We supply transport equipment to builders of production and warehouse lines, who fit it into their own installations.
They need a low driverless carrier that drives under a pallet on a stand, lifts it, carries it off and sets it down.

1. Quantity: 300 a year.
2. Payload: 600 kg. The load's centre may lie 100 mm off the carrier's middle in any direction, and 700 mm above the floor.
3. Stands: the pallet's underside is 280 mm above the floor, with 850 mm clear between the legs. Pallets measure 930 x 820 mm. Raise them at least 25 mm off the stand within 5 s.
4. Aisles: the carrier must turn on the spot within a 1.2 m circle while the load keeps its heading. A quarter turn may take 5 s.
5. Travel: 1.5 m/s loaded, indoors, on level floors with steps of up to 5 mm in any direction.
6. Own mass, with battery: 135 kg.
7. Energy: 48 V, and an 8-hour shift on one charge, moving for 40% of the time. It recharges by itself in 2 h at docks whose two contacts are 44 mm apart and 64 mm above the floor.
8. Guidance: code labels on the floor and under the middle of each pallet. Orders come over the site's Wi-Fi.
9. Safety: detection of people ahead to performance level d of ISO 13849-1. People must be able to stop it from either end.
10. Breakdown: staff must be able to roll it away with its controller dead.
11. Service: one person changes the battery on site with hand tools, even with the lift stuck down.

# The design

**What 600 kg, 100 mm off centre, asks**

The load weighs 5,886 N. The lifted parts add about 320 N, so the lift needs 6.2 kN. I set starts at 0.5 m/s² and emergency stops at 1 m/s². In reverse they must come down to 0.5 m/s², which isn't in the model yet. A stop at 1 m/s² shifts the resultant of a load 700 mm high by 700 / 9.81 = 71 mm. With the load already 100 mm off, it acts 171 mm from the middle. That figure places the wheels.

The stand sets the height. Lowered, the load face is at 253 mm, which leaves 27 mm under the pallet. A 60 mm stroke takes it to 313 mm.

**Turning under the load**

The load has to keep its heading while the carrier turns. Four mecanum wheels could do this by driving sideways. Their rollers would be about 30 mm across, and a 5 mm step then asks for a push of 1.1 times the wheel's load (√(15² − 10²) / 10). Friction doesn't give that. I choose two drive wheels on the middle line, and a turntable that turns back as the body spins.

The body is 950 x 650 mm over its bumpers, with 130 mm corners. It turns within 2 x (√(195² + 345²) + 130) = 1,053 mm.

**Keeping six wheels on the floor**

Two drive wheels and four casters on a rigid frame would lose traction in a dip. Springs on the drive wheels alone don't solve it. Loaded traction asks for about 1,700 N a wheel, and two such springs would lift the empty carrier, which weighs about 1,460 N.

So each drive wheel shares a rocker with a rear caster. The pivot is 160 mm behind the wheel and 210 mm ahead of the caster. The front casters share a beam that pivots at its middle. This gives three points of support, and traction grows with the load: 345/505 x 210/370 = 39% of a centred load rests on the drive wheels. A coil spring of about 400 N under each rocker's tail adds grip when empty.

The rockers are 20 mm S355. Their 40 mm deep neck takes the twist of a wheel 70 mm outside the arm: 2.55 kN x 70 mm = 179 N m, or 45 MPa in shear. The beam is 28 mm deep at the inner edge of a caster's pad. In a stop with the load forward and a caster swivelled outward, it sees 2.1 kN x 70 mm / 2,613 mm³ = 56 MPa. Bending adds 2.55 kN x 58 mm / 5,333 mm³ = 28 MPa in the neck. Both parts stay far below the 345 MPa at which 20 mm S355 yields; fatigue at their welds has still to be worked out.

**Driving**

Starting 749 kg at 0.5 m/s² takes 17 N m a wheel. Rolling resistance of 2% adds 7 N m. A 750 W servo through a 14:1 right-angle gearbox gives 31 N m, and 2.0 m/s on a 180 mm wheel. The gearbox carries the wheel on its own bearings, which are rated for 3.5 kN against an estimated 2.55 kN. Motor and gearbox lie lengthwise, because only 7 mm remains between the gearbox and the chassis web.

**A lift that cannot overrun**

Four jack screws would fit the stroke. They need a drive to keep them in step around the battery and cameras, and a control fault runs them into their stops at full force.

I use a crank instead. Its rod pulls a lever on the front of two torque tubes, and two ties make the rear tube follow. Bell cranks with 60 mm arms push the deck up through four links. The dead centres lie only 0.7 mm above and 1.3 mm below the stroke, so an overrun just squeezes rubber rings.

- Torque: 6.2 kN x 31 mm = 192 N m at mid stroke, about 210 with friction. A 400 W servo and a 250:1 reducer give 270 N m.
- Bearing: the rod pulls with up to 6.5 kN, 53 mm from the reducer's bearing. That is 345 N m against 700.
- Time: 150° of crank at 72°/s takes 2.1 s, plus ramps.

The links stand 80 mm off the middle and the load may stand 100 mm off, so the far links can be pulled. They are therefore pinned at both ends. Four posts guide the deck. Two opposite posts are ground to 19.95 mm and locate it. The other two, at 19.6 mm, float, so four posts cannot bind.

**Fitting a turntable into 53 mm**

Rubber, plate, slewing ring and deck stack to 53 mm. The lowered deck then clears the webs by 10 mm. The ring's toothed outer race carries the plate, and its 200 mm bore lets a fixed camera look up at the pallet's label. No cable has to turn.

A pallet load has about 83 kg m² about the axis. A 400 W servo through 20:1 and 6:1 gives 135 N m, or 1.6 rad/s².

The top plate is 10 mm aluminium and weighs about 12.5 kg. In steel it would be about 37 kg.

**Energy, cables and stopping**

The mean draw is 45 W of electronics plus 40% of 235 W, together 139 W. The pack holds 48 V x 30 Ah = 1,440 Wh. Charging at 20 A takes 1.5 h. A diode keeps the dock contacts dead when undocked.

The 48 V cables run along the right web, and the 24 V and signal cables along the left, in lidded trays that keep them clear of the descending deck. Loops allow for rocker and lift travel.

A PL d scanner looks ahead through a slot in the front. From 2 m/s, stopping takes 0.2 m of response and 2.0 m of ramp, inside a 2.6 m field. Both ends have a pressure-sensitive bumper and a stop button.

**Making 300 a year**

- Chassis, rockers and deck: cut steel plate, welded; tabs and slots locate the chassis's walls. The chassis's pivot pads and the reducer's wall are machined loose and held in the welding fixture. Bores that must line up are reamed after welding.
- Pins, shafts and crank: turned or milled 42CrMo4.
- Trays, carriers and side panels: laser-cut, bent aluminium.
- End shells: vacuum-formed ABS, which asks for draft and routed openings but only a one-sided tool.
- Motors, gearboxes, slewing ring, casters, battery, drives and sensors: bought.

**Assembly and service**

The lift drive goes into the chassis first, then the bench-pinned linkage, posts, rockers, beam and electrics. The deck is lowered onto the posts and screwed to the links from above. Battery, skin and top plate follow. Holes in the top plate let a driver reach the cover screws beneath it. For a battery change, the rear cover, rear end and bay wall come off, and the 14 kg pack slides out backward. A drive wheel comes off sideways once the top plate, the covers, its side panel and its rail are removed.

**Check against the brief**

1. 300 a year: the processes suit it, but the hours of welding and assembly aren't worked out; not costed.
2. Payload: lift met, 7.9 kN against 6.2. Stability is to be tested. In a stop at 1 m/s² while reversing, a load 100 mm behind would act 171 mm back, and the rocker pivots are at 160 mm. Only the carrier's own weight would bring the resultant inside. In reverse it must therefore stop at 0.5 m/s², set both in the drives' ramp and in the safety relay that watches it, which still have 1 m/s² both ways. At 0.5 m/s² the load acts 100 + 36 = 136 mm back, inside the pivots. The brakes alone don't keep to that ramp, so 700 mm is a real limit, and such stops belong in the test. How hard the brakes stop it, and where a load 100 mm behind then acts, must be worked out first.
3. Stands: going in met, with a gap of 27 mm; time met, 2.1 s plus ramps. The lift is 33 mm, less about 3 mm of sag at the plate's edge. Play and twist under an off-centre load take more, so the 25 mm is to be tested. Even with the plate crosswise, 750 mm passes between the legs.
4. Turning: circle met, 1,053 mm. The quarter turn takes about 3 s by calculation; to be tested.
5. Speed: met, 2.0 m/s. Steps: to be tested; a 5 mm step needs an estimated friction of 0.39 with a centred load, but about 0.7 from standstill with the load 100 mm ahead, both before the motors' torque takes weight off the drive wheels. So it must take steps rolling, at a speed still to be tested. Stopped against one with the load ahead, it would probably slip: larger front casters or more weight on the drive wheels must be worked out before release.
6. Mass: missed. The parts add up to about 149 kg. Chassis, rockers and deck must lose 14 kg of steel, plus what added scanners weigh, after new sums of strength and of sag, for which the lift has at most 33 − 3 − 25 = 5 mm to spare.
7. Shift: about 10 h by calculation; to be tested. Charging: 1.5 h, to be tested. Dock contacts: met, 44 mm apart and 64 mm above the floor.
8. Guidance: cameras and Wi-Fi are fitted; label reading is to be tested.
9. Safety: stop buttons at both ends, met. The scanner is PL d; the whole chain is to be validated. It doesn't see backward, so reversing and turning are held to 0.3 m/s. Even then it runs on 120 mm or more after a bumper is touched (in reverse, 30 mm of response and 90 mm of the softer ramp; 75 mm in all with the present one), enough to crush an ankle against a wall. Protection of people behind and beside it: missed. More PL d scanners must cover the rear and the corners' sweep; their places and cost have to be worked out.
10. Rolling away: a button frees the wheel brakes straight from the battery. The push through 14:1 gearing is to be tested.
11. Battery: met with the turntable at zero or half a turn, where the top plate's holes stand over the cover's screws. If it is stuck at another angle, the top plate has to come off first.

The model that follows has neither the added scanners, nor the softer reverse ramp, nor the lighter steel parts. We can't release it until it sees people behind and beside it, stops more softly in reverse, and can start against a 5 mm step with the load ahead. Can you accept the extra mass, or must that hold it up too?

design.py (build123d, millimetres) builds the pieces and their assembly, and ends with product, the parts list, where each made piece names the folder of its shop programs. Its other words: bodies: what moves as one, the first standing still; joins: how the copies of a body hold; joints: a tree, each at 0 in the pose drawn; stops: copies that meet at the end of a range; loops: pins that close a linkage; couples: gears, screws, belts and cables; rolls: how it runs on the floor; springs: their two ends; cables: drawn only; order: each copy with the way it comes from, and how far; show: about six seconds of the product at work; along: threaded on before the wire is fixed; carries: the load of its use; yearly: how many are made in a year; spec: the ratings, loads, sizes and flows of such a product; drives: what moves each axis; tools: tool points with their payload. Part 1 of 5:

FILE: design.py
"""Jacking pallet transport AGV: differential drive, crank and link lift, turntable. The front is at +y."""

import functools
import math
from collections import defaultdict

from build123d import *


# Skin
WIDTH, LENGTH, CLEARANCE = 650, 950, 25  # over the bumpers, which stand 10 ahead of the ends
HALF_W, HALF_L, FLAT, CORNER, SEAM = 320, 465, 195, 120, 258  # the shells; FLAT is half of an end's straight face
SKIRT, SHOULDER, TOP, LEAN, BLEND = 42, 194, 215, 14, 15
SEAM_GAP = 6  # the open seam between an end shell and a side panel
WALL, DRAFT, BOND, GAP, COVER_GAP = 3, 3, 0.15, 0.75, 0.3  # the shells' wings lean in by DRAFT
SLOPE = math.degrees(math.atan2(LEAN, TOP - SHOULDER))
PANEL_W, PANEL_Z = 568, 90
BAR_L, BAR_W, BAR_Z, BAR_SEAM = 306, 10, 204, 1  # the light bar, in two halves
STOP_AT, CUP_DEEP, CUP_FLOOR, CUP_WALL, CUP_RIM = (-158, 164), 15, 3, 2, 4.5
CUP = (64, 40, 12)  # the stop button's well leaves 17 for a finger on each side
BUTTONS, BUTTON_HOLE = [(-97, 164), (72, 164), (0, 135)], 19.2  # power, reset, brake release
DISPLAY_AT, DISPLAY = (128, 164), (56, 21)
RANGER_AT, RANGER, INFRARED_AT, INFRARED, EAR = (0, 74), (17, 15), (93, 74), (27, 15), 8
LASER_SLOT, LASER_Z = (592, 50), 109  # clears the scanner's whole window, and runs round both corners to behind its axis
SILL_TOP, BROW_Z = (LASER_Z + s * LASER_SLOT[1] / 2 for s in (-1, 1))
CHARGE_WINDOW, CHARGE_Z, CHARGE_PITCH, CHARGE_STUDS, CHARGE_T = (84, 26), 64, 44, 104, 6
DOCK_AT = (INFRARED_AT[0], CHARGE_Z)
ISOLATOR_AT = (-192, 105)  # y and z of the battery isolator in the left side panel
WASHER, SPRING_WASHER = (4.3, 9, 0.8), (6.4, 14, 1.5)  # ISO 7089 M4; DIN 6796 M6, as it is pressed flat
COVER_T, COVER_HOLE = 3, 564
COVER_END_X, SCREW_INSET = (-200, 0, 200), 23
SIDE_SCREWS = [(294, y) for y in (-200, -60, 60, 200)]
BUMPER_H, BUMPER_D, STRIP_D, STRIP_CORNER = 16, 19, 13, 5
PLATE, PLATE_T, PAD_T, PLATE_TOP, PLATE_HOLE, PAD_HOLE, PAD_INSET = (650, 750, 110), 10, 2, 313, 100, 310, 8
PALLET, PALLET_AT, RUNNER, SLATS = (930, 820, 120), (-42, 140), 70, 15
CARTON, CARTON_AT = (330, 470, 315), (-26, 110)

# Chassis
BELLY_T, RIM_T = 5, 2
FLOOR = CLEARANCE + BELLY_T
BUMPER_R = WIDTH / 2 - FLAT
BELLY = (WIDTH - 2 * (BUMPER_D + RIM_T), LENGTH - 2 * (BUMPER_D + RIM_T), BUMPER_R - BUMPER_D - RIM_T)
BAY, WEB_T, WEB_TOP = 152, 6, 190  # BAY is half the room between the webs
WEB_OUT = BAY + WEB_T
FRONT_WALL, REAR_WALL, BATTERY_WALL, BULKHEAD_T, THIN_WALL = 265, -230, -391, 4, 3
FRONT_T = 6  # the front bulkhead bears the caster beam and the pull of the lift's rod
SHELF_Z, SHELF_T, SHELF_SCREWS = 156, 3, [(x, 289) for x in (-128, 20, 128)]
ROOF_Z = SHELF_Z - BULKHEAD_T
BOSS_D, BOSS_H, FOOT_INSET = 14, SKIRT - FLOOR, 41
END_BOSS_X, SIDE_BOSSES, WING_Y, WING_W = (-125, -70, 70, 125), [(278, y) for y in (-232, -152, 152, 232)], 277, 30
SHEET, SHEET_R = 2, 2.5  # aluminium carriers, panels and trays
CARRIER_TOP, CARRIER_LIP, CARRIER_FOOT, FOOT_HALF = 195, 31, 50, 165
TAB, TAB_H, TAB_PLAY, BOSS_SPIGOT = 30, 4, 0.2, 10  # walls and bosses stand in slots and holes of the belly plate
WEB_TABS, WALL_TABS, LIFT_WALL_TABS = (-280, 110, 220), (-100, 100), (-30, 30)
RAIL_T, RAIL_IN, RAIL_SPAN, RAIL_SCREWS = 8, 288, 256, [(296, y) for y in (-246, -138, 138, 246)]

# Running gear
WHEEL_D, WHEEL_W, TYRE_T, TRACK, HUB_WEB, HUB_RIM, HUB_PILOT, HUB_PCD = 180, 42, 8, 560, 12, 8, 40, 62
AXLE_Z = WHEEL_D / 2
# The rated load stands within 100 of the turntable's axis, and is started and stopped at 0.5 m/s2, or at 1 m/s2 in an emergency.
# The rockers' levers and springs put 47% of the loaded weight on the drive wheels, 1720 N on each. With the load 100 aside and its centre 700 high,
#   the light wheel keeps 790 N in an emergency stop and needs a friction of 0.47; a 5 mm step under a centred load needs 0.39. With it 100 behind, the front casters stay down.
ARM_X, ARM_T, PIVOT_Y, ROCKER_SWING, BEAM_SWING = 210, 20, -160, 3.5, 3  # the swing is 10 each way at the drive wheel
SPRING_Y, SPRING_D, SPRING_WIRE, SPRING_COILS, SPRING_FREE, SPRING_L = -285, 30, 4, 8, 82, 60  # lifts a rocker's tail with 400 N, and so presses its wheel down
SPRING_SEAT, SPRING_SPIGOT = (34, 3), (21, 8)
SPRING_Z = FLOOR + SPRING_SEAT[1]
GEARBOX, GEARBOX_NECK, HYPOID, WHEEL_RATIO = 90, 74, 10, 14
GEARBOX_SCREWS = [(x, y) for x in (-32, 32) for y in (-34, -14, 14, 34)]
GEARBOX_DOWELS = [(-32, 0), (32, 0)]
MOUNT_T = 8  # motor and caster pads
CASTER_H, CASTER_D, CASTER_TRAIL, CASTER_PLATE, CASTER_WELL = 100, 65, 24, (92, 84), 128  # for steps of 5 under load
CASTER_SCREWS = [(x, y) for x in (-34, 34) for y in (-30, 30)]
REAR_CASTER, FRONT_CASTER = (222, -370), (122, 345)
PAD_THICK, FACED, SEAT_T, SEAT_GAP, SEAT_R, SEAT_FOOT, SEAT_BOLT, FOOT_H = 10, 1, 18, 27, 20, 42, 33, 10
PAD_TOP = FLOOR + PAD_THICK
SEAT_Z, OUTRIGGER_Y = PAD_TOP - FACED, PIVOT_Y - SEAT_FOOT - 11  # the seats stand on a milled land
SEAT_SCREWS = [(u, v) for u in (-SEAT_BOLT, SEAT_BOLT) for v in (-SEAT_GAP - SEAT_T / 2, SEAT_GAP + SEAT_T / 2)]  # along the arm, along its shaft
SEAT_DOWELS = [(0, s * (SEAT_GAP + SEAT_T / 2)) for s in (1, -1)]
PIVOT_D, PIVOT_HUB, PIVOT_EYE = 20, 36, 68
BUFFER, ROCKER_BUFFER, BEAM_BUFFER = (30, 20), 80, 40
GUSSET_X, GUSSET_T, GUSSET_TOE, GUSSET_TOP = 50, 6, 328, 140  # brace the caster beam's pad against the front bulkhead
ARM_BELLY, BEAM_BELLY = PAD_TOP + BUFFER[1] + 4, SEAT_Z + BUFFER[1] - 1  # a rocker swings free for 4; the beam is sprung by both its buffers
GUARD_X, GUARD_W, GUARD_T, GUARD_Y, GUARD_TOP, GUARD_SCREW = 283, 36, 1.5, 102, 203, 116
SERVO_750 = dict(side=80, length=150, spigot=70, pcd=90, screw=6, shaft=19, key=6, reach=35)  # 80 mm servo flange
SERVO_400 = dict(side=60, length=135, spigot=50, pcd=70, screw=5, shaft=14, key=5, reach=30)  # 60 mm servo flange, with brake
FLANGE_T, PLUG_H = 8, 16

# Lift
STROKE, LEVER, TUBE_Z, FRONT_TUBE, REAR_TUBE = 60, 60, 110, 54, -166
RAISED = math.degrees(math.asin(STROKE / 2 / LEVER))  # the bell cranks swing this far each way
DRIVE_LEAD = 15  # the drive lever stands so far ahead of the tie lever
TUBE_D, TUBE_BORE, TUBE_HALF, HUB_R, EYE_R = 32, 20, 138, 23, 14
LINK_X, ROD_X, CHEEK_T, LINK_T, FORK = 80, 117, 6, 12, 13
LINK_L, LUG_Y, TIE_L = 95, 110, FRONT_TUBE - REAR_TUBE
PIN_D, PIN_PLAY, PIN_PRESS, BUSH = 12, 0.03, 0.03, (12, 14, 12)
PIN_GRIP = FORK + 2 * CHEEK_T
PIN_GROOVE, PIN_L = PIN_GRIP + 0.8, PIN_GRIP + 4  # the circlip goes in though a welded fork is wide
STUB_D, STUB_BUSH, STUB_HEAD, STUB_BOSS, STUB_SPIGOT, BOSS_FACE = 20, (20, 23, 21.5), (26, 3), 38, 32, 140
RETAINER_T, RETAINER_SCREW = 5, 26
CRANK_AT, THROW, ROD_L, LIFT_RATIO = (206, 94), 31, 143, 250
LIFT_WALL_X, LIFT_WALL_T, REDUCER, REDUCER_L, REDUCER_SPIGOT, REDUCER_PCD = 76, 10, 116, 104, 64, 90
CRANK_X, CRANK_T, CRANK_R, CRANK_PILOT, CRANK_PCD, CRANK_SINK, OUTPUT_D = 88, 20, 31, 16, 42, 8.5, 58
FLAG_D, FLAG_T, FLAG_SCREW = 28, 3, 10  # the head of the rod's pin
BALL = dict(bore=17, sphere=25, outside=30, inner=14, outer=10)  # GE17 spherical plain bearing
POST_AT, POST_D, POST_Z, POST_TOP, POST_BUSH = (125, 120), 20, 94, 228, (20, 23, 15)
POST_PLAY, POST_FLOAT = 0.05, 0.4  # two opposite posts are ground to e7 and locate the deck; the other two float in their bushes, and only bear overloads
GUIDE_Z, GUIDE_TOP, GUIDE_W, GUIDE_TAB = 90, 114, 36, 16
SLEEVE_D, SLEEVE_BORE, CAP_D, CAP_T, OVERRUN = 36, 28, 26, 5, 0.1
UPPER_RING, LOWER_RING = (20.5, CAP_D, 3), (20.5, SLEEVE_D, 5)  # rubber; the crank's dead centres lie 0.7 above and 1.3 below the stroke
LIFT_GAP, ZERO_GAP = 1.5, 2.5  # of the proximity switches, set by their nuts
SENSOR_X, SENSOR_SCREWS = -113, [(-130, FRONT_TUBE + v) for v in (-14, 14)]

# Turntable
PLATE_Z = PLATE_TOP - PAD_T - PLATE_T
RING_H, RING_STEP, RING_BORE, RING_RACE, INNER_PCD, OUTER_PCD = 32, 6, 200, 249, 222, 272
DIAMOND_D, DIAMOND_H, DIAMOND_LAND, DIAMOND_ANGLE = 5.8, 6, 1.5, 60  # the head of the pin that clocks the top plate; it enters after the round dowel
DECK_T, DECK_R, DECK_HUB, DECK_HOLE, LOBE_W, LOBE_ANGLE = 10, 212, 140, 164, 90, 50
RING_Z = PLATE_Z - RING_H
DECK_TOP = RING_Z + FACED  # the ring stands in a seat that is milled after welding
DECK_Z = DECK_TOP - DECK_T
MODULE, RING_TEETH, PINION_TEETH, BACKLASH, TABLE_RATIO = 2.5, 120, 20, 0.15, 20
PINION_R, PINION_Z, PINION_T, PINION_BORE, PINION_KEY = MODULE * (RING_TEETH + PINION_TEETH) / 2, DECK_TOP + 3, 18, 16, (5, 10.3)  # keyway to DIN 6885
PINION_TURN = 10  # pinion and zero switch stand so far round from the middle, which gives the braked servo its room
TABLE_BOX, TABLE_SPIGOT, TABLE_NECK, TABLE_DROP = 64, 40, 44, 34
TABLE_SCREWS = [(x, y) for x in (-23, 23) for y in (-23, 23)]
ZERO_R, ZERO_Z = 182, PLATE_Z - CAP_T - ZERO_GAP
HOOP_T, HOOP_H, HOOP_PLAY, HOOP_TAP = 1.5, 38, 0.1, 8
HOOP_ANGLES = (LOBE_ANGLE, 180 - LOBE_ANGLE, 180 + LOBE_ANGLE, -LOBE_ANGLE)
TONGUE_W = TABLE_BOX + 12
CLAMP_REACH, CLAMP_WALL = 9, 1.5
CABLE_CLAMPS = [(6, 52, 74, 1), (6, 100, -60, 1), (4, 43, 88, -1), (4, 90, -48, -1)]  # under the deck: cable, x, y, side of the screw
CAMERA, CAMERA_H, CAMERA_PITCH, CAMERA_WINDOW = 40, 24, 30, 70
BRIDGE_T, BRIDGE_TOP, BRIDGE_LEG, BRIDGE_SCREWS = 3, 152, -32, [(x, -46) for x in (-13, 13)]
STAND_TOP, STAND_LEG, STAND_SCREW = 104, 47, 59

# Electrics
BATTERY, BATTERY_Y, BATTERY_PAD = (296, 152, 156), -312, (140, 20, 6)
CLAMP_Z = FLOOR + BATTERY[2] + 4  # the foam pad is squeezed by a third
CLAMP_SCREWS, CLAMP_HALF = [(x, BATTERY_WALL - 18) for x in (-60, 0, 60)], 75
BATTERY_WALL_SCREWS = [(x, BATTERY_WALL - 15) for x in (-140, -95, 95, 140)]
TRAY_Z, TRAY_SPAN, TRAY_OUT, TRAY_SCREW_Z, TRAY_SCREWS = 156, (-390, -135), 272, 178, (-370, -265, -160)
DUCT_Z, DUCT_SPAN, DUCT_OUT, DUCT_SCREW_Z, DUCT_SCREWS = 170, (-130, 260), 195, 181, (-100, 100, 230)
LID_TOP, LID_HALF = 193, 150  # covers a cable tray wherever the ring guard comes down over it; at the crank's dead centre the guard stays 5.7 above
BOARD_T, BOARD_X, BOARD_LIFT = 1.6, 220, 8
POWER_BOARD, POWER_Y, MAIN_BOARD, MAIN_Y = (98, 170), -300, (98, 130), -320
DISPLAY_BOARD, DISPLAY_LIFT, LIGHT_BOARD, LIGHT_INSET, LIGHT_LIFT, LIGHT_SCREWS = (84, 40), 12, (306, 22), 22, 6, (-140, -45, 45, 140)
POWER_PLUGS = dict(plus=(24, -61), minus=(-14, -43), contactor=(22, 70), drives=(-36, 66), charge_plus=(-6, 42), charge_minus=(-22, 42), main=(-42, -20), bus=(-6, 70), release=(-14, -78), brakes=(-28, -78))
MAIN_PLUGS = dict(power=(42, 0), battery=(42, -32), rear_light=(42, -47), contactor=(42, 22), dock=(42, 40), display=(-28, -58), infrared=(-11, -58), ranger=(5, -58), buttons=(24, -58),
                  drives=(26, 58), computer=(6, 58), front_light=(-10, 58), relay=(-26, 58))
DISPLAY_PLUG, LIGHT_PLUG, SOCKET_H = (30, 0), (-120, 5), 7
CONTACTOR_AT, CONTACTOR_EARS, RELAY_AT, RELAY_EARS = (228, -168), 34, (-228, -185), 36
DRIVE, DRIVE_X, DRIVE_Y, DRIVE_EARS = (32, 126, 90), (213, 251), 328, 70
DRIVE_PORTS = dict(motor=-52, encoder=-37, io1=-23, io2=-11, dc=10, can_in=38, can_out=52)
COMPUTER, COMPUTER_AT, COMPUTER_EARS = (120, 84, 34), (-62, 336), 67
SPEAKER_AT, SPEAKER_PITCH, LASER, LASER_Y, LASER_SCREWS = (78, 350), 53, 78, 420, [(x, y) for x in (-18, 18) for y in (-18, 18)]
LASER_BODY, LASER_WINDOW, LASER_PLUG = 34, 46, (0, -31)  # the window stands in the middle of the slot
LASER_TOP = LASER_Z + LASER_WINDOW // 2 + LASER_BODY
LASER_POSTS = [(x, LASER_Y + y) for x in (-51, 51) for y in (-18, 18)]
SLOT_WALL, SLOT_WALL_HALF = 53, 135  # the wall behind the slot stands so far inside the skin, 8 behind the scanner's axis
FUSES, FUSES_AT, CHOPPER, CHOPPER_AT = (44, 64, 28), (166, 352), (44, 84, 28), (-166, 342)

# Standard fasteners by thread: pitch, clearance hole, key across flats, cap head diameter
METRIC = {3: (0.5, 3.4, 2.5, 5.5), 4: (0.7, 4.5, 3, 7), 5: (0.8, 5.5, 4, 8.5), 6: (1, 6.6, 5, 10), 8: (1.25, 9, 6, 13), 10: (1.5, 11, 8, 16)}
SMALL_KEY = {3: 2, 4: 2.5, 5: 3, 6: 4, 8: 5, 10: 6}  # button and countersunk heads
CLEAR = {d: row[1] for d, row in METRIC.items()}
CLINCH_HOLE, STANDOFF_HOLE, DOWEL, DOWEL_HOLE, DOWEL_EDGE = {4: 5.4, 5: 6.4}, {3: 4.2, 4: 7.1}, (6, 16), 5.98, 0.6

X, Y, Z = Vector(1, 0, 0), Vector(0, 1, 0), Vector(0, 0, 1)
SIDES = (1, -1)
ON_BASE = (Align.CENTER, Align.CENTER, Align.MIN)


def polar(radius, angle, about=(0, 0)):
    return (about[0] + radius * math.cos(math.radians(angle)), about[1] + radius * math.sin(math.radians(angle)))


def circle_of(diameter, count, start=0):
    return [polar(diameter / 2, start + 360 * k / count) for k in range(count)]


def heading(a, b):
    return math.degrees(math.atan2(b[1] - a[1], b[0] - a[0]))


def corners(size, inset=5):
    """The four screw places of a board."""
    return [(u * (size[0] / 2 - inset), v * (size[1] / 2 - inset)) for u in SIDES for v in SIDES]


def shifted(spots, by):
    return [(x + by[0], y + by[1]) for x, y in spots]


def crank_angle(lever_angle):
    """The crank's heading with the bell cranks at this angle; its pin passes below the shaft."""
    pin = polar(LEVER, lever_angle + DRIVE_LEAD - 90, (FRONT_TUBE, TUBE_Z))
    span = math.dist(pin, CRANK_AT)
    return heading(CRANK_AT, pin) % 360 + math.degrees(math.acos((THROW**2 + span**2 - ROD_L**2) / (2 * THROW * span)))


# The linkage as it stands, in (y, z)
ARM_TIPS = [polar(LEVER, RAISED, (y, TUBE_Z)) for y in (FRONT_TUBE, REAR_TUBE)]
TIE_PINS = [polar(LEVER, RAISED - 90, (y, TUBE_Z)) for y in (FRONT_TUBE, REAR_TUBE)]
LUG_Z = ARM_TIPS[0][1] + math.sqrt(LINK_L**2 - (LUG_Y - ARM_TIPS[0][0]) ** 2)
LUG_PINS = [(LUG_Y, LUG_Z), (LUG_Y - TIE_L, LUG_Z)]
DRIVE_PIN = polar(LEVER, RAISED + DRIVE_LEAD - 90, (FRONT_TUBE, TUBE_Z))
CRANK_PIN = polar(THROW, crank_angle(RAISED), CRANK_AT)
PINION_AT, ZERO_AT = polar(PINION_R, PINION_TURN - 90), polar(ZERO_R, PINION_TURN + 90)
LUGS = [(s * LINK_X, y) for s in SIDES for y, _ in LUG_PINS]
POSTS = [(u * POST_AT[0], v * POST_AT[1]) for u in SIDES for v in SIDES]
CASTERS = [(s * x, y) for x, y in (REAR_CASTER, FRONT_CASTER) for s in SIDES]
ROCKER_SEAT_SCREWS, ROCKER_SEAT_DOWELS = ([(s * ARM_X + v, PIVOT_Y + u) for s in SIDES for u, v in spots] for spots in (SEAT_SCREWS, SEAT_DOWELS))
BEAM_SEAT_SCREWS, BEAM_SEAT_DOWELS = (shifted(spots, (0, FRONT_CASTER[1])) for spots in (SEAT_SCREWS, SEAT_DOWELS))
DRIVES_AT = [(s * x, DRIVE_Y) for s in SIDES for x in DRIVE_X]
DRIVE_SCREWS = [(x, y + v * DRIVE_EARS) for x, y in DRIVES_AT for v in SIDES]
STAND_SCREWS, CAMERA_SCREWS = [(s * STAND_SCREW, 0) for s in SIDES], [(0, s * CAMERA_PITCH / 2) for s in SIDES]
RETAINER_SCREWS = [(0, s * RETAINER_SCREW) for s in SIDES]
HUB_SCREWS, REDUCER_SCREWS, RING_SCREWS, PLATE_SCREWS = circle_of(HUB_PCD, 6), circle_of(REDUCER_PCD, 6, 30), circle_of(INNER_PCD, 8, 22.5), circle_of(OUTER_PCD, 8)
CRANK_SCREWS, CRANK_DOWELS = circle_of(CRANK_PCD, 6)[1:], [polar(24, 180 + s * 30) for s in SIDES]
RING_DOWELS, PLATE_DOWELS = circle_of(INNER_PCD, 2), circle_of(OUTER_PCD, 2, 22.5)
WEB_TAPS = [at for y in (FRONT_TUBE, REAR_TUBE) for at in shifted(RETAINER_SCREWS, (y, TUBE_Z))] + [(y, TRAY_SCREW_Z) for y in TRAY_SCREWS] + [(y, DUCT_SCREW_Z) for y in DUCT_SCREWS]

# Frames of the rear end: the outer face of the skin, and the same for each wing
WING_X = FLAT + CORNER / math.cos(math.radians(DRAFT)) + (HALF_L - CORNER - WING_Y) * math.tan(math.radians(DRAFT))
END_FACE = Pos(0, -HALF_L, 0)
WING_FACES = [Pos(s * WING_X, -WING_Y, 0) * Rot(0, 0, s * (90 - DRAFT)) for s in SIDES]
ENDS = (Rot(0, 0, 0), Rot(0, 0, 180))  # rear and front; right and left for the side panels
BAR_FACE = Plane((0, -HALF_L + LEAN * (BAR_Z - SHOULDER) / (TOP - SHOULDER), BAR_Z), x_dir=X, z_dir=(0, SHOULDER - TOP, LEAN))


def spot(frame, *point):
    return (frame * Pos(*point)).position


END_FEET = [spot(END_FACE, x, FOOT_INSET, 0) for x in END_BOSS_X] + [spot(wing, 0, FOOT_INSET, 0) for wing in WING_FACES]
BOSSES = [spot(end, p[0], p[1], FLOOR) for end in ENDS for p in [*map(tuple, END_FEET), *SIDE_BOSSES]]
END_POSTS = [spot(END_FACE, x, SCREW_INSET, 0) for x in COVER_END_X] + [spot(wing, 0, SCREW_INSET, 0) for wing in WING_FACES]
COVER_SCREWS = [(p.X, p.Y) for p in END_POSTS] + [(s * x, y) for s in SIDES for x, y in SIDE_SCREWS if y < 0]
# With the turntable at zero, a driver reaches every screw of the covers and the wings through the top plate, lowered or not
ACCESS_D, PAD_ACCESS, ACCESS_HOLES = 12, 14, [(s * x, y) for s in SIDES for x, y in SIDE_SCREWS]
ACCESS_SLOTS = [[tuple(spot(end * wing, 0, inset, 0))[:2] for inset in (SCREW_INSET, FOOT_INSET)] for end in ENDS for wing in WING_FACES]


# ---------------------------------------------------------------- features that many pieces use


def holes(spots, diameter):
    """Round holes in the open sketch."""
    with Locations(*spots):
        Circle(diameter / 2, mode=Mode.SUBTRACT)


def window(at, size, radius):
    """A rounded opening in the open sketch."""
    with Locations(at):
        RectangleRounded(*size, radius, mode=Mode.SUBTRACT)


def tabs(spots):
    """Tabs of the open sketch that hang down from these points."""
    with Locations(*spots):
        Rectangle(TAB, TAB_H, align=(Align.CENTER, Align.MAX))


def slots(spots, wide, high):
    """Slots in the open sketch for tabs of this size."""
    with Locations(*spots):
        Rectangle(wide + TAB_PLAY, high + TAB_PLAY, mode=Mode.SUBTRACT)


def grown(shape, by):
    """The sizes of a rounded rectangle, so much larger all round."""
    return (shape[0] + 2 * by, shape[1] + 2 * by, shape[2] + by)


def drill(spots, way, diameter, depth, point=False):
    """Holes in the open part, from each spot along way; point leaves the cone of a 118 degree drill."""
    for at in spots:
        add(Solid.make_cylinder(diameter / 2, depth, Plane(at, z_dir=way)), mode=Mode.SUBTRACT)
        if point:
            add(Solid.make_cone(diameter / 2, 0, 0.3 * diameter, Plane(Vector(at) + way * depth, z_dir=way)), mode=Mode.SUBTRACT)


def sink_d(d):
    """Countersink for an ISO 10642 head."""
    return round(2.24 * d + 0.1, 1)


def countersink(spots, z, d):
    with Locations(*[(x, y, z) for x, y in spots]):
        CounterSinkHole(CLEAR[d] / 2, sink_d(d) / 2, counter_sink_angle=90)


def block(size, at, radius=0, mode=Mode.ADD):
    """A box in the open part, standing on at, with its upright edges rounded."""
    face = Face.make_rect(size[0], size[1])
    face = face.fillet_2d(radius, face.vertices()) if radius else face
    add(Solid.extrude(Pos(*at) * face, Z * size[2]), mode=mode)


def peg(diameter, length, at, way=Z):
    """A cylinder in the open part, from at along way."""
    add(Solid.make_cylinder(diameter / 2, length, Plane(at, z_dir=way)))


def half_section(outside, inside=None):
    """The half section of a turned piece from its (diameter, z) rows, both listed with z rising."""
    inside = inside or [(0, outside[0][1]), (0, outside[-1][1])]
    with BuildSketch(Plane.XZ) as section:
        Polygon(*[(d / 2, z) for d, z in [*outside, *inside[::-1]]], align=None)
    return section.sketch


def plain(diameter, z0, z1, edge):
    """Rows of a plain diameter with both ends chamfered; a negative edge opens a bore's mouths."""
    return [(diameter - 2 * edge, z0), (diameter, z0 + abs(edge)), (diameter, z1 - abs(edge)), (diameter - 2 * edge, z1)]


def lever_shape(length, hub, eye):
    """Two rounds and the straight flanks between them, along x."""
    lean = math.degrees(math.acos((hub - eye) / length))
    with BuildSketch() as shape:
        with BuildLine():
            ThreePointArc(polar(hub, lean), (-hub, 0), polar(hub, -lean))
            Line(polar(hub, -lean), polar(eye, -lean, (length, 0)))
            ThreePointArc(polar(eye, -lean, (length, 0)), (length + eye, 0), polar(eye, lean, (length, 0)))
            Line(polar(eye, lean, (length, 0)), polar(hub, lean))
        make_face()
    return shape.sketch


def folded(plane, line, thickness=SHEET, radius=SHEET_R):
    """The section of a bent sheet, from the corners of its middle line."""
    points = [Vector(p) for p in line]
    lefts = [Z.cross((b - a).normalized()) for a, b in zip(points, points[1:])]
    mitres = [lefts[0], *((m + n) / (1 + m.dot(n)) for m, n in zip(lefts, lefts[1:])), lefts[-1]]
    faces = {side: [p + m * (side * thickness / 2) for p, m in zip(points, mitres)] for side in SIDES}
    with BuildSketch(plane) as section:
        with BuildLine():
            Polyline(*faces[-1], *faces[1][::-1], close=True)
        make_face()
        for k, (m, n) in enumerate(zip(lefts, lefts[1:]), 1):
            for side in SIDES:
                inner = m.cross(n).Z * side > 0
                fillet(section.vertices().sort_by_distance(faces[side][k])[0], radius if inner else radius + thickness)
    return section.sketch


def gear_shape(teeth, start=0):
    """Involute teeth of 20 degrees, with a tooth's middle at the angle start."""
    pitch, press = MODULE * teeth / 2, math.radians(20)
    base, tip, root = pitch * math.cos(press), pitch + MODULE, pitch - 1.25 * MODULE
    involute = lambda r: math.tan(a := math.acos(base / r)) - a
    half = lambda r: math.degrees((math.pi * MODULE - BACKLASH) / (4 * pitch) + involute(pitch) - involute(max(r, base)))
    low = max(base, root)
    flank = [(r, half(r)) for r in (low, (2 * low + tip) / 3, tip)]
    foot = half(root) + math.degrees(0.24 * MODULE / root) * (low > root)
    edges = []
    for k in range(teeth):
        middle, step = start + 360 * k / teeth, 360 / teeth
        for side in SIDES:
            edges.append(Edge.make_three_point_arc(*[polar(r, middle + side * a) for r, a in flank]))
            if low > root:
                edges.append(Edge.make_three_point_arc(polar(root, middle + side * foot), polar(root + 0.25 * MODULE, middle + side * (half(root) + 0.2 * (foot - half(root)))), polar(low, middle + side * half(low))))
        edges.append(Edge.make_line(polar(tip, middle - half(tip)), polar(tip, middle + half(tip))))
        edges.append(Edge.make_line(polar(root, middle + foot), polar(root, middle + step - foot)))
    return Face(Wire(edges))


# ---------------------------------------------------------------- skin


def end_outline(inset, cut):
    """The plan of the rear end, so far inside the skin, up to y = cut."""
    radius, middle = CORNER - inset, CORNER - HALF_L
    x, y = polar(radius, -DRAFT, (FLAT, middle))
    wing = x + (cut - y) * math.tan(math.radians(DRAFT))
    with BuildSketch() as plan:
        with BuildLine():
            Polyline((x, y), (wing, cut), (-wing, cut), (-x, y))
            RadiusArc((-x, y), (-FLAT, middle - radius), -radius)
            Line((-FLAT, middle - radius), (FLAT, middle - radius))
            RadiusArc((FLAT, middle - radius), (x, y), -radius)
        make_face()
    return plan.sketch


def end_form(inset, low, high, cut):
    """The solid shape of an end: an upright wall that blends into the leaning shoulder."""
    knee = SHOULDER - inset * math.tan(math.radians(SLOPE / 2))
    rows = [(low, inset), (knee, inset), (high, inset + (high - knee) * LEAN / (TOP - SHOULDER))]
    sections = [Pos(0, 0, z) * end_outline(i, cut) for z, i in rows]
    with BuildPart() as form:
        loft(sections, ruled=True)
        fillet([e for e in form.edges() if abs(e.center().Z - knee) < 0.001 and e.center().Y < cut - 1], BLEND - inset)
    return form.part


@functools.cache
def end_skin():
    """A whole end as it is formed, before its openings are routed."""
    with BuildPart() as skin:
        add(end_form(0, SKIRT, TOP - COVER_GAP, -SEAM - GAP))
        add(end_form(WALL, SKIRT - WALL, TOP + WALL, WALL - SEAM), mode=Mode.SUBTRACT)
    return skin.part


ROUTED, PANEL_R = 3, 6.5  # corner radii of routed openings
REAR_SHELL_OPENINGS = [(RANGER_AT, (*RANGER, ROUTED)), (INFRARED_AT, (*INFRARED, ROUTED))]
FRONT_SHELL_OPENINGS = [((0, CHARGE_Z), (*CHARGE_WINDOW, ROUTED)), (DOCK_AT, (*INFRARED, ROUTED))]
DISPLAY_OPENING, LASER_OPENING = (DISPLAY_AT, (*DISPLAY, ROUTED)), ((0, LASER_Z), (*LASER_SLOT, PANEL_R))
CUP_OPENING, CUP_SEAT = (STOP_AT, grown(CUP, CUP_RIM + BOND)), (STOP_AT, grown(CUP, CUP_WALL + 0.2))  # in the panel, and in the carrier
REAR_PANEL_OPENINGS, REAR_PANEL_HOLES = [DISPLAY_OPENING, CUP_OPENING], [(at, BUTTON_HOLE) for at in BUTTONS]
FRONT_PANEL_OPENINGS = [CUP_OPENING]


def end_shell(openings):
    with BuildPart() as shell:
        add(end_skin())
        with BuildSketch(Plane.XZ):
            with Locations((0, TOP)):
                RectangleRounded(PANEL_W, 2 * (TOP - PANEL_Z), PANEL_R)
            for at, size in openings:
                with Locations(at):
                    RectangleRounded(*size)
        extrude(amount=LENGTH, mode=Mode.SUBTRACT)
    return shell.part


def end_panel(low, openings, round_holes=()):
    with BuildPart() as panel:
        add(end_skin())
        with BuildSketch(Plane.XZ):
            with Locations((0, TOP)):
                RectangleRounded(PANEL_W - 2 * GAP, 2 * (TOP - low - GAP), PANEL_R - GAP)
            for at, size in openings:
                window(at, size[:2], size[2])
            for at, diameter in round_holes:
                holes([at], diameter)
        extrude(amount=LENGTH, mode=Mode.INTERSECT)
        with BuildSketch(BAR_FACE):
            SlotOverall(BAR_L, BAR_W)
        extrude(amount=2 * WALL, both=True, mode=Mode.SUBTRACT)
    return panel.part


def make_rear_shell():
    return end_shell(REAR_SHELL_OPENINGS)


def make_front_shell():
    return end_shell([*FRONT_SHELL_OPENINGS, LASER_OPENING])


def make_rear_panel():
    return end_panel(PANEL_Z, REAR_PANEL_OPENINGS, REAR_PANEL_HOLES)


def make_front_panel():
    return end_panel(BROW_Z, FRONT_PANEL_OPENINGS)


def make_diffuser():
    """One half of a light bar."""
    with BuildPart() as diffuser:
        with BuildSketch():
            SlotOverall(BAR_L - 2 * BOND, BAR_W - 2 * BOND)
            with Locations((BAR_SEAM / 2, 0)):
                Rectangle(BAR_L, BAR_W, align=(Align.MIN, Align.CENTER), mode=Mode.INTERSECT)
        extrude(amount=WALL)
    return diffuser.part


def make_display_lens():
    with BuildPart() as lens:
        with BuildSketch():
            RectangleRounded(DISPLAY[0] - 2 * BOND, DISPLAY[1] - 2 * BOND, ROUTED)
        extrude(amount=WALL)
    return lens.part


STOP_HOLE = 22.3  # takes a 22 mm operator


def make_stop_cup():
    """Sinks a stop button, or the isolator's knob, behind the bumper's line; the rim bears on the sheet behind it"""
    with BuildPart() as cup:
        with BuildSketch():
            RectangleRounded(*grown(CUP, CUP_RIM))
        extrude(amount=-CARRIER_Y)
        with BuildSketch():
            RectangleRounded(*grown(CUP, CUP_WALL))
        extrude(amount=-CUP_DEEP - CUP_FLOOR)
        with BuildSketch():
            RectangleRounded(*CUP)
        extrude(amount=-CUP_DEEP, mode=Mode.SUBTRACT)
        Hole(STOP_HOLE / 2)
    return cup.part


# The carriers are channels bonded inside the shells; y runs inward from the skin
CARRIER_Y = WALL + BOND
CARRIER_FOLD = [(CARRIER_FOOT, SKIRT + SHEET / 2), (CARRIER_Y + SHEET / 2, SKIRT + SHEET / 2), (CARRIER_Y + SHEET / 2, CARRIER_TOP - SHEET / 2), (CARRIER_LIP, CARRIER_TOP - SHEET / 2)]
DISPLAY_SCREWS = shifted(corners(DISPLAY_BOARD), DISPLAY_AT)
RANGER_EARS, INFRARED_EARS, DOCK_EARS = ([(at[0] + s * (size[0] / 2 + EAR), at[1]) for s in SIDES] for at, size in (*REAR_SHELL_OPENINGS, FRONT_SHELL_OPENINGS[1]))
CHARGE_EARS = [(s * CHARGE_STUDS / 2, CHARGE_Z) for s in SIDES]
# At the front the scanner's slot parts the channel into a sill and the carrier proper, and the slot wall joins them behind the scan
SILL_FOLD, FRONT_CARRIER_FOLD = [*CARRIER_FOLD[:2], (CARRIER_FOLD[1][0], SILL_TOP)], [(CARRIER_FOLD[2][0], BROW_Z + GAP), *CARRIER_FOLD[2:]]
SLOT_WALL_SCREWS = [(s * 105, LIGHT_INSET) for s in SIDES]


def end_carrier(fold, openings, round_holes, lip_nuts=()):
    with BuildPart() as carrier:
        extrude(folded(Plane.YZ, fold), COVER_END_X[-1] + 10, both=True)
        for s in SIDES:  # only the lip reaches past the flat face
            block((40, 2 * CARRIER_FOOT, CARRIER_TOP - SHEET - 1), (s * (FLAT + 20), CARRIER_FOOT, 0), mode=Mode.SUBTRACT)
            block((40, 2 * (SCREW_INSET - 9), TOP), (s * (FLAT + 20), 0, 0), mode=Mode.SUBTRACT)
            block((60, CARRIER_FOOT, 2 * SHEET), (s * (FOOT_HALF + 30), CARRIER_FOOT, SKIRT - 1), 5, Mode.SUBTRACT)  # a caster swivels past the foot
        with BuildSketch(Plane.XZ):
            for at, size in openings:
                with Locations(at):
                    RectangleRounded(*size)
            for at, diameter in round_holes:
                with Locations(at):
                    Circle(diameter / 2)
        extrude(amount=-2 * CARRIER_Y, mode=Mode.SUBTRACT)
        drill([(x, FOOT_INSET, SKIRT) for x in END_BOSS_X], Z, CLEAR[6], SHEET)
        drill([(x, SCREW_INSET, CARRIER_TOP) for x in COVER_END_X], -Z, STANDOFF_HOLE[4], SHEET)
        drill([(x, LIGHT_INSET, CARRIER_TOP) for x in LIGHT_SCREWS], -Z, STANDOFF_HOLE[3], SHEET)
        drill([(x, y, CARRIER_TOP) for x, y in lip_nuts], -Z, CLINCH_HOLE[4], SHEET)
    return carrier.part


def make_rear_carrier():
    round_holes = [(at, d + 0.4) for at, d in REAR_PANEL_HOLES] + [(at, STANDOFF_HOLE[3]) for at in DISPLAY_SCREWS + RANGER_EARS + INFRARED_EARS]
    return end_carrier(CARRIER_FOLD, [*REAR_SHELL_OPENINGS, DISPLAY_OPENING, CUP_SEAT], round_holes)


def make_front_carrier():
    return end_carrier(FRONT_CARRIER_FOLD, [CUP_SEAT], [], SLOT_WALL_SCREWS)


def make_front_sill():
    return end_carrier(SILL_FOLD, FRONT_SHELL_OPENINGS, [(at, 4) for at in CHARGE_EARS] + [(at, STANDOFF_HOLE[3]) for at in DOCK_EARS])


SLOT_WALL_FOLD = [(FOOT_INSET - 9, SKIRT + 1.5 * SHEET), (SLOT_WALL + SHEET / 2, SKIRT + 1.5 * SHEET), (SLOT_WALL + SHEET / 2, CARRIER_TOP - 1.5 * SHEET), (LIGHT_INSET - 8, CARRIER_TOP - 1.5 * SHEET)]


def make_slot_wall():
    """Closes the scanner's slot at the back and carries the front carrier; the shelf's edge backs it against a push on the stop button."""
    with BuildPart() as wall:
        extrude(folded(Plane.YZ, SLOT_WALL_FOLD), SLOT_WALL_HALF, both=True)
        with BuildSketch(Plane.XZ.offset(-SLOT_WALL)):
            with Locations((0, LASER_Z)):
                RectangleRounded(PANEL_W, LASER_SLOT[1] + 8, 4)
        extrude(amount=-SHEET)
        with BuildSketch(Plane.XZ.offset(-SLOT_WALL)):
            with Locations((0, LASER_Z)):
                RectangleRounded(64, LASER_SLOT[1] + 4, 4)
            with Locations((0, LASER_TOP - LASER_BODY - 2)):
                RectangleRounded(2 * LASER_POSTS[-1][0] + 24, LASER_BODY + 10, 4, align=(Align.CENTER, Align.MIN))
        extrude(amount=-SHEET, mode=Mode.SUBTRACT)
        drill([(x, FOOT_INSET, SKIRT + SHEET) for x in END_BOSS_X], Z, CLEAR[6], SHEET)
        drill([(x, FOOT_INSET, CARRIER_TOP - SHEET) for x in END_BOSS_X], -Z, 11, SHEET)  # the foot's screws go in through these
        drill([(x, y, CARRIER_TOP - SHEET) for x, y in SLOT_WALL_SCREWS], -Z, CLEAR[4], SHEET)
    return wall.part


def make_wing_carrier():
    with BuildPart() as carrier:
        extrude(folded(Plane.YZ, CARRIER_FOLD), WING_W / 2, both=True)
        drill([(0, FOOT_INSET, SKIRT)], Z, CLEAR[6], SHEET)
        drill([(0, SCREW_INSET, CARRIER_TOP)], -Z, STANDOFF_HOLE[4], SHEET)
    return carrier.part


KNEE = SHEET / 2 * math.tan(math.radians(SLOPE / 2))
BROW = SHEET / 2 * math.tan(math.radians(45 - SLOPE / 2))
SIDE_FOLD = [(SIDE_BOSSES[0][0] - 9, SKIRT + SHEET / 2), (HALF_W - SHEET / 2, SKIRT + SHEET / 2), (HALF_W - SHEET / 2, SHOULDER - KNEE), (HALF_W - LEAN - BROW, TOP - SHEET / 2), (COVER_HOLE / 2 + 3, TOP - SHEET / 2)]


def side_panel(openings=()):
    with BuildPart() as panel:
        extrude(folded(Plane.XZ, SIDE_FOLD), SEAM + GAP - SEAM_GAP, both=True)
        block((80, 2 * (GUARD_SCREW + 18), 2 * SHEET), (BELLY[0] / 2 + 1 - 40, 0, SKIRT - SHEET), 6, Mode.SUBTRACT)  # room for the wheel
        drill([(x, y, SKIRT) for x, y in SIDE_BOSSES], Z, CLEAR[6], SHEET)
        drill([(x, y, TOP) for x, y in SIDE_SCREWS], -Z, CLINCH_HOLE[4], SHEET)
        for at, size in openings:
            with BuildSketch(Plane.YZ.offset(HALF_W)):
                with Locations(at):
                    RectangleRounded(*size)
            extrude(amount=-SHEET, mode=Mode.SUBTRACT)
    return panel.part


def make_side_panel():
    return side_panel()


def make_isolator_panel():
    """The left side panel, which is fitted turned round; it takes the isolator's cup"""
    return side_panel([((-ISOLATOR_AT[0], ISOLATOR_AT[1]), CUP_SEAT[1])])


def make_top_cover():
    """One of two halves that come off from under the plate."""
    with BuildPart() as cover:
        with BuildSketch() as plan:
            add(end_outline(LEAN, -SEAM))
            with Locations((0, -SEAM)):
                Rectangle(2 * max(v.X for v in plan.vertices()), SEAM - GAP / 2, align=(Align.CENTER, Align.MIN))
            holes([(0, 0)], COVER_HOLE)
            holes(COVER_SCREWS, CLEAR[5])
        extrude(amount=COVER_T)
    return cover.part


def strip_section(deep):
    """The corners of a hollow rubber strip, outside and inside."""
    return ([(0, 0), (deep - STRIP_CORNER, 0), (deep, STRIP_CORNER), (deep, BUMPER_H - STRIP_CORNER), (deep - STRIP_CORNER, BUMPER_H), (0, BUMPER_H)],
            [(4, 3), (deep - 6, 3), (deep - 3, 6), (deep - 3, BUMPER_H - 6), (deep - 6, BUMPER_H - 3), (4, BUMPER_H - 3)])


def strip_shape(plane, deep):
    outside, hollow = strip_section(deep)
    with BuildSketch(plane) as section:
        Polygon(*outside, align=None)
        Polygon(*hollow, align=None, mode=Mode.SUBTRACT)
    return section.sketch


def make_bumper():
    """A pressure-sensitive safety edge round one end."""
    x, y = WIDTH / 2 - BUMPER_D, BUMPER_D - LENGTH / 2
    with BuildPart() as bumper:
        with BuildLine() as run:
            FilletPolyline((x, -SEAM - GAP), (x, y), (-x, y), (-x, -SEAM - GAP), radius=BUMPER_R - BUMPER_D)
        sweep(strip_shape(Plane((x, -SEAM - GAP, 0), x_dir=X, z_dir=-Y), BUMPER_D), run.line)
    return bumper.part


def make_side_strip():
    with BuildPart() as strip:
        extrude(strip_shape(Plane.XY, STRIP_D), SEAM - GAP, both=True)
    return strip.part


def make_side_rail():
    """Bridges a wheel's window behind the side strip, and is unscrewed to draw the wheel off"""
    with BuildPart() as rail:
        with BuildSketch():
            with Locations((RAIL_IN, 0)):
                Rectangle(WIDTH / 2 - STRIP_D - RAIL_IN, 2 * (SEAM - GAP), align=(Align.MIN, Align.CENTER))
            window((BELLY[0] / 2 - 20, 0), (40, RAIL_SPAN), 4)
        extrude(amount=RAIL_T)
        countersink(RAIL_SCREWS, RAIL_T, 5)
    return rail.part


def access_holes(diameter):
    """The ways for a driver, in the open sketch."""
    holes(ACCESS_HOLES, diameter)
    for ends in ACCESS_SLOTS:
        SlotCenterPoint((Vector(ends[0]) + Vector(ends[1])) / 2, ends[1], diameter, mode=Mode.SUBTRACT)

def make_top_plate():
    with BuildPart() as plate:
        with BuildSketch():
            RectangleRounded(*PLATE)
            holes([(0, 0)], PLATE_HOLE)  # the upper camera looks through
            holes([ZERO_AT], 6)
            holes(PLATE_DOWELS, DOWEL_HOLE)
            access_holes(ACCESS_D)
        extrude(amount=PLATE_T)
        countersink(PLATE_SCREWS, PLATE_T, 8)
    return plate.part


def make_plate_pad():
    with BuildPart() as pad:
        with BuildSketch():
            RectangleRounded(PLATE[0] - 2 * PAD_INSET, PLATE[1] - 2 * PAD_INSET, PLATE[2] - PAD_INSET)
            holes([(0, 0)], PAD_HOLE)
            access_holes(PAD_ACCESS)
        extrude(amount=PAD_T)
    return pad.part


def make_pallet():
    """The load: a steel pallet on three runners with three posts each, and a ribbed deck."""
    wide, deep, high = PALLET
    with BuildPart() as pallet:
        for y in (-(deep - RUNNER) / 2, 0, (deep - RUNNER) / 2):
            block((wide, RUNNER, high), (0, y, 0))
            for s in SIDES:
                block((wide / 2 - 45, RUNNER, 58), (s * (wide / 4 - 2.5), y, 22), mode=Mode.SUBTRACT)
        block((wide, deep, 25), (0, 0, high - 25))
        for k in range(SLATS + 1):
            block((14, deep - 60, 8), ((k - SLATS / 2) * (wide - 100) / SLATS, 0, high - 8), mode=Mode.SUBTRACT)
    return pallet.part


def make_carton():
    with BuildPart() as carton:
        Box(*CARTON, align=ON_BASE)
        block((3, CARTON[1], 3), (0, 0, CARTON[2] - 3), mode=Mode.SUBTRACT)  # where the flaps meet
    return carton.part


# ---------------------------------------------------------------- chassis weldment


RIB_Y, RIB_TOP, RIB_LOW = 2 * CRANK_AT[0] - FRONT_WALL, 140, FLOOR + 10
RAIL_TAPS = [(s * x, y) for s in SIDES for x, y in RAIL_SCREWS]


def make_belly_plate():
    with BuildPart() as belly:
        with BuildSketch():
            RectangleRounded(*BELLY)
            for s in SIDES:
                window((s * (ARM_X + 20), 0), (GEARBOX + 46, GEARBOX + 14), 14)
                window((s * (TRACK / 2 + 20), 0), (WHEEL_W + 48, WHEEL_D + 12), 6)
                holes([(s * GUARD_X, v * GUARD_SCREW) for v in SIDES], 4)
            holes(CASTERS, CASTER_WELL)
            holes([(0, 0)], CAMERA_WINDOW)
            holes(ROCKER_SEAT_SCREWS + BEAM_SEAT_SCREWS + ROCKER_SEAT_DOWELS + BEAM_SEAT_DOWELS, CLEAR[8])  # taps and reamers reach the pads through these
            holes(STAND_SCREWS + BRIDGE_SCREWS + SENSOR_SCREWS, 4)
            holes(DRIVE_SCREWS + RAIL_TAPS + BATTERY_WALL_SCREWS, 5)
            holes([(at.X, at.Y) for at in BOSSES], BOSS_SPIGOT + TAB_PLAY)
            slots([(s * (BAY + WEB_T / 2), y) for s in SIDES for y in WEB_TABS], WEB_T, TAB)
            slots([(LIFT_WALL_X + LIFT_WALL_T / 2, CRANK_AT[0] + v) for v in LIFT_WALL_TABS], LIFT_WALL_T, TAB)
            for y, thickness in ((REAR_WALL - BULKHEAD_T / 2, BULKHEAD_T), (RIB_Y - WEB_T / 2, WEB_T), (FRONT_WALL + FRONT_T / 2, FRONT_T)):
                slots([(x, y) for x in WALL_TABS], TAB, thickness)
        extrude(amount=BELLY_T)
    return belly.part


RIM_FOLD = [(s * (BELLY[0] + RIM_T) / 2, y) for s, y in ((-1, -SEAM - GAP), (-1, -(BELLY[1] + RIM_T) / 2), (1, -(BELLY[1] + RIM_T) / 2), (1, -SEAM - GAP))]
RIM_HOLE, RIM_BORE = (-170, 10), 6.5  # the bumper's lead comes through


def make_rim():
    """The band round one end of the belly plate that carries a bumper."""
    with BuildPart() as rim:
        extrude(folded(Plane.XY, RIM_FOLD, RIM_T, BELLY[2]), BUMPER_H, dir=Z)
        drill([(RIM_HOLE[0], -BELLY[1] / 2, RIM_HOLE[1])], -Y, RIM_BORE, RIM_T)
    return rim.part


OUTRIGGER_H, OUTRIGGER_T = 90, 10


def make_web():
    """One of the two walls that run along the robot, drawn in (y, z)."""
    with BuildPart() as web:
        with BuildSketch():
            with Locations((BATTERY_WALL - THIN_WALL, FLOOR)):
                Rectangle(FRONT_WALL + FRONT_T + THIN_WALL - BATTERY_WALL, WEB_TOP - FLOOR, align=Align.MIN)
            tabs([(y, FLOOR) for y in WEB_TABS])
            window((BATTERY_Y - 6, 104), (100, 100), 20)
            window((-34, 104), (104, 100), 20)
            window(CRANK_AT, (104, 116), 12)  # the lift motor, the reducer's screws and the crank go in through this
            holes([DRIVE_PIN], FLAG_D + 3)  # and the rod's pin through this
            holes([(y, TUBE_Z) for y in (FRONT_TUBE, REAR_TUBE)], STUB_SPIGOT + 0.3)
            slots([(s * POST_AT[1], GUIDE_Z + GUIDE_TAB / 2) for s in SIDES], GUIDE_W, GUIDE_TAB)
            slots([(PIVOT_Y, FLOOR)], TAB, 2 * PAD_THICK)
            slots([(OUTRIGGER_Y - OUTRIGGER_T / 2, PAD_TOP + OUTRIGGER_H / 2)], OUTRIGGER_T, TAB)
            holes(WEB_TAPS, 5)
        extrude(amount=WEB_T)
    return web.part


def make_rear_bulkhead():
    with BuildPart() as bulkhead:
        with BuildSketch():
            with Locations((0, FLOOR)):
                Rectangle(2 * BAY, WEB_TOP - FLOOR - 20, align=(Align.CENTER, Align.MIN))
            tabs([(x, FLOOR) for x in WALL_TABS])
            for s in SIDES:
                window((s * 70, 104), (110, 76), 20)
        extrude(amount=BULKHEAD_T)
    return bulkhead.part


def make_outrigger():
    """Stands on a rocker's pad, and leads its moment through the web into the rear bulkhead."""
    with BuildPart() as rib:
        with BuildSketch() as shape:
            Polygon((0, 0), (2 * (ARM_X - WEB_OUT) - 4, 0), (2 * (ARM_X - WEB_OUT) - 4, 10), (36, 16), (6, OUTRIGGER_H), (0, OUTRIGGER_H), align=None)
            fillet(shape.vertices().sort_by_distance((36, 16))[0], 10)
            with Locations((0, OUTRIGGER_H / 2)):
                Rectangle(TAB_H, TAB, align=(Align.MAX, Align.CENTER))
        extrude(amount=OUTRIGGER_T)
    return rib.part


FRONT_BULKHEAD_FOLD = [(FRONT_WALL + FRONT_T / 2, FLOOR), (FRONT_WALL + FRONT_T / 2, SHELF_Z - FRONT_T / 2), (FRONT_WALL + 31, SHELF_Z - FRONT_T / 2)]
BULKHEAD_R = 9


def make_front_bulkhead():
    with BuildPart() as bulkhead:
        extrude(folded(Plane.YZ, FRONT_BULKHEAD_FOLD, FRONT_T, BULKHEAD_R), BAY, both=True)
        with BuildSketch(Plane.XZ.offset(-FRONT_WALL)):
            with Locations((-100, 86)):
                RectangleRounded(76, 76, 14)  # a hand reaches the lift motor's plugs
            with Locations((0, FLOOR)):
                Rectangle(TAB + TAB_PLAY, 2 * PAD_THICK + TAB_PLAY)  # takes the beam pad's tab
        extrude(amount=-FRONT_T, mode=Mode.SUBTRACT)
        with BuildSketch(Plane.XZ.offset(-FRONT_WALL)):
            tabs([(x, FLOOR) for x in WALL_TABS])
        extrude(amount=-FRONT_T)
        drill([(x, y, SHELF_Z) for x, y in SHELF_SCREWS], -Z, 5, FRONT_T)
    return bulkhead.part


BATTERY_WALL_FOLD = [(BATTERY_WALL - 27, CLAMP_Z - THIN_WALL / 2), (BATTERY_WALL - THIN_WALL / 2, CLAMP_Z - THIN_WALL / 2), (BATTERY_WALL - THIN_WALL / 2, FLOOR + THIN_WALL / 2), (BATTERY_WALL - 22, FLOOR + THIN_WALL / 2)]
BATTERY_WALL_R = 3


def make_battery_wall():
    """The door of the battery's bay: with it unscrewed, the pack slides out backward under the lowered plate."""
    bend = BATTERY_WALL_R + THIN_WALL
    with BuildPart() as wall:
        extrude(folded(Plane.YZ, BATTERY_WALL_FOLD, THIN_WALL, BATTERY_WALL_R), BAY - 1, both=True)
        for s in SIDES:  # the driver passes beside the top flange
            block((BAY, 60, bend), (s * (CLAMP_HALF + BAY / 2), BATTERY_WALL, CLAMP_Z - bend), mode=Mode.SUBTRACT)
        with BuildSketch(Plane.XZ.offset(-BATTERY_WALL)):
            with Locations((-75, 106), (75, 106)):
                RectangleRounded(90, 100, 20)
        extrude(amount=THIN_WALL, mode=Mode.SUBTRACT)
        drill([(x, y, CLAMP_Z) for x, y in CLAMP_SCREWS], -Z, CLINCH_HOLE[5], THIN_WALL)
        drill([(x, y, FLOOR) for x, y in BATTERY_WALL_SCREWS], Z, CLEAR[5], THIN_WALL)
    return wall.part


REDUCER_SEAT = REDUCER_SPIGOT + 0.1  # bored before welding, with room for the wall's shrinkage


def make_lift_wall():
    with BuildPart() as wall:
        with BuildSketch():
            with Locations((FRONT_WALL - CRANK_AT[0], FLOOR - CRANK_AT[1])):
                Rectangle(2 * (FRONT_WALL - CRANK_AT[0]), ROOF_Z - FLOOR, align=(Align.MAX, Align.MIN))
            tabs([(v, FLOOR - CRANK_AT[1]) for v in LIFT_WALL_TABS])
            holes([(0, 0)], REDUCER_SEAT)
        extrude(amount=LIFT_WALL_T)
        countersink(REDUCER_SCREWS, LIFT_WALL_T, 10)
    return wall.part


def make_lift_rib():
    """Ties the lift wall to both webs; it is low where the rod passes."""
    with BuildPart() as rib:
        with BuildSketch() as shape:
            Polygon((-BAY, FLOOR), (BAY, FLOOR), (BAY, RIB_LOW), (ROD_X - 14, RIB_LOW), (LIFT_WALL_X + LIFT_WALL_T, RIB_TOP), (-BAY, RIB_TOP), align=None)
            fillet(shape.vertices().sort_by_distance((ROD_X - 14, RIB_LOW))[0], 6)
            tabs([(x, FLOOR) for x in WALL_TABS])
            window((-126, 54), (44, 24), 8)  # the lift switches' leads pass
            window((-26, 86), (110, 56), 20)
        extrude(amount=WEB_T)
    return rib.part


def make_crank_roof():
    """Closes the crank's room to a box against the rod's pull, and guards it; its front edge meets the bulkhead's bend."""
    bend = BULKHEAD_R + FRONT_T
    front = FRONT_WALL + bend - math.sqrt(bend**2 - (bend - BULKHEAD_T) ** 2)
    with BuildPart() as roof:
        with BuildSketch():
            with Locations((LIFT_WALL_X, RIB_Y)):
                Rectangle(BAY - LIFT_WALL_X, front - RIB_Y, align=Align.MIN)
        extrude(amount=BULKHEAD_T)
    return roof.part


ROCKER_PAD = [(ROCKER_BUFFER + 17, WEB_OUT - ARM_X), (ROCKER_BUFFER + 17, 18), (SEAT_FOOT + 24, ARM_X - WEB_OUT)]
BEAM_PAD = [(80, FRONT_WALL + FRONT_T - FRONT_CASTER[1]), (BEAM_BUFFER + 17, -40), (BEAM_BUFFER + 17, SEAT_GAP + SEAT_T + 6)]
ROCKER_LAND, BEAM_LAND = ((2 * reach, 2 * (SEAT_GAP + SEAT_T + 2), 8.5) for reach in (SEAT_FOOT + 9, BEAM_BUFFER + 40))


def seat_pad(half, land, buffer_at):
    """A pad for two pivot seats and two buffers; x runs along the arm, and its tab enters the wall toward -y."""
    with BuildPart() as pad:
        with BuildSketch():
            Polygon(*half, *[(-x, y) for x, y in half[::-1]], align=None)
            tabs([(0, half[0][1])])
            holes(SEAT_SCREWS + [(s * buffer_at, 0) for s in SIDES], 8)
            holes(SEAT_DOWELS, DOWEL_HOLE)
        extrude(amount=PAD_THICK)
        block((*land[:2], FACED), (0, 0, PAD_THICK - FACED), land[2], Mode.SUBTRACT)
    return pad.part


def make_rocker_pad():
    return seat_pad(ROCKER_PAD, ROCKER_LAND, ROCKER_BUFFER)


def make_beam_pad():
    return seat_pad(BEAM_PAD, BEAM_LAND, BEAM_BUFFER)


def make_beam_gusset():
    """Stands on the beam's pad beside the pivot seats, and leads the front axle's moment into the bulkhead; drawn in (y, z)."""
    root, land = FRONT_WALL + FRONT_T, FRONT_CASTER[1] - BEAM_LAND[1] / 2 + TAB_PLAY
    with BuildPart() as gusset:
        with BuildSketch():
            Polygon((root, PAD_TOP), (land, PAD_TOP), (land, SEAT_Z), (GUSSET_TOE, SEAT_Z), (GUSSET_TOE, PAD_TOP + 8), (root + 8, GUSSET_TOP), (root, GUSSET_TOP), align=None)
        extrude(amount=GUSSET_T)
    return gusset.part


SPRING_SEAT_OUTSIDE = [(SPRING_SEAT[0], 0), SPRING_SEAT, (SPRING_SPIGOT[0], SPRING_SEAT[1]), *plain(SPRING_SPIGOT[0], 0, SPRING_SEAT[1] + SPRING_SPIGOT[1], 1.5)[2:]]


def make_spring_seat():
    """Centres one end of a rocker's spring; one is welded on the belly plate and one under the rocker."""
    with BuildPart() as seat:
        revolve(half_section(SPRING_SEAT_OUTSIDE), Axis.Z)
    return seat.part


def make_rocker_spring():
    return make_washer(SPRING_D - 2 * SPRING_WIRE, SPRING_D, SPRING_L)


BOSS_OUTSIDE = [(BOSS_SPIGOT - 1, -TAB_H), (BOSS_SPIGOT, 0.5 - TAB_H), (BOSS_SPIGOT, 0), (BOSS_D, 0), (BOSS_D, BOSS_H)]
BOSS_INSIDE = [(5, -TAB_H), (5, BOSS_H)]


def make_boss():
    with BuildPart() as boss:
        revolve(half_section(BOSS_OUTSIDE, BOSS_INSIDE), Axis.Z)
    return boss.part


STUB_BOSS_L = WEB_OUT - BOSS_FACE
STUB_BOSS_OUTSIDE = [(STUB_BOSS - 1, 0), (STUB_BOSS, 0.5), (STUB_BOSS, BAY - BOSS_FACE), (STUB_SPIGOT, BAY - BOSS_FACE), (STUB_SPIGOT, STUB_BOSS_L - 0.5), (STUB_SPIGOT - 1, STUB_BOSS_L)]
STUB_BOSS_INSIDE = [(STUB_D, 0), (STUB_D, STUB_BOSS_L - STUB_HEAD[1] - 0.6), (STUB_D + 1.2, STUB_BOSS_L - STUB_HEAD[1]), (STUB_HEAD[0] + 0.5, STUB_BOSS_L - STUB_HEAD[1]), (STUB_HEAD[0] + 0.5, STUB_BOSS_L)]


def make_shaft_boss():
    with BuildPart() as boss:
        revolve(half_section(STUB_BOSS_OUTSIDE, STUB_BOSS_INSIDE), Axis.Z)
    return boss.part


# ---------------------------------------------------------------- rockers, beam and wheels

MOUNT_TOP, CASTER_TOP = AXLE_Z + GEARBOX / 2 + MOUNT_T, CASTER_H + MOUNT_T
TAIL_Z = SPRING_Z + SPRING_L + SPRING_SEAT[1]
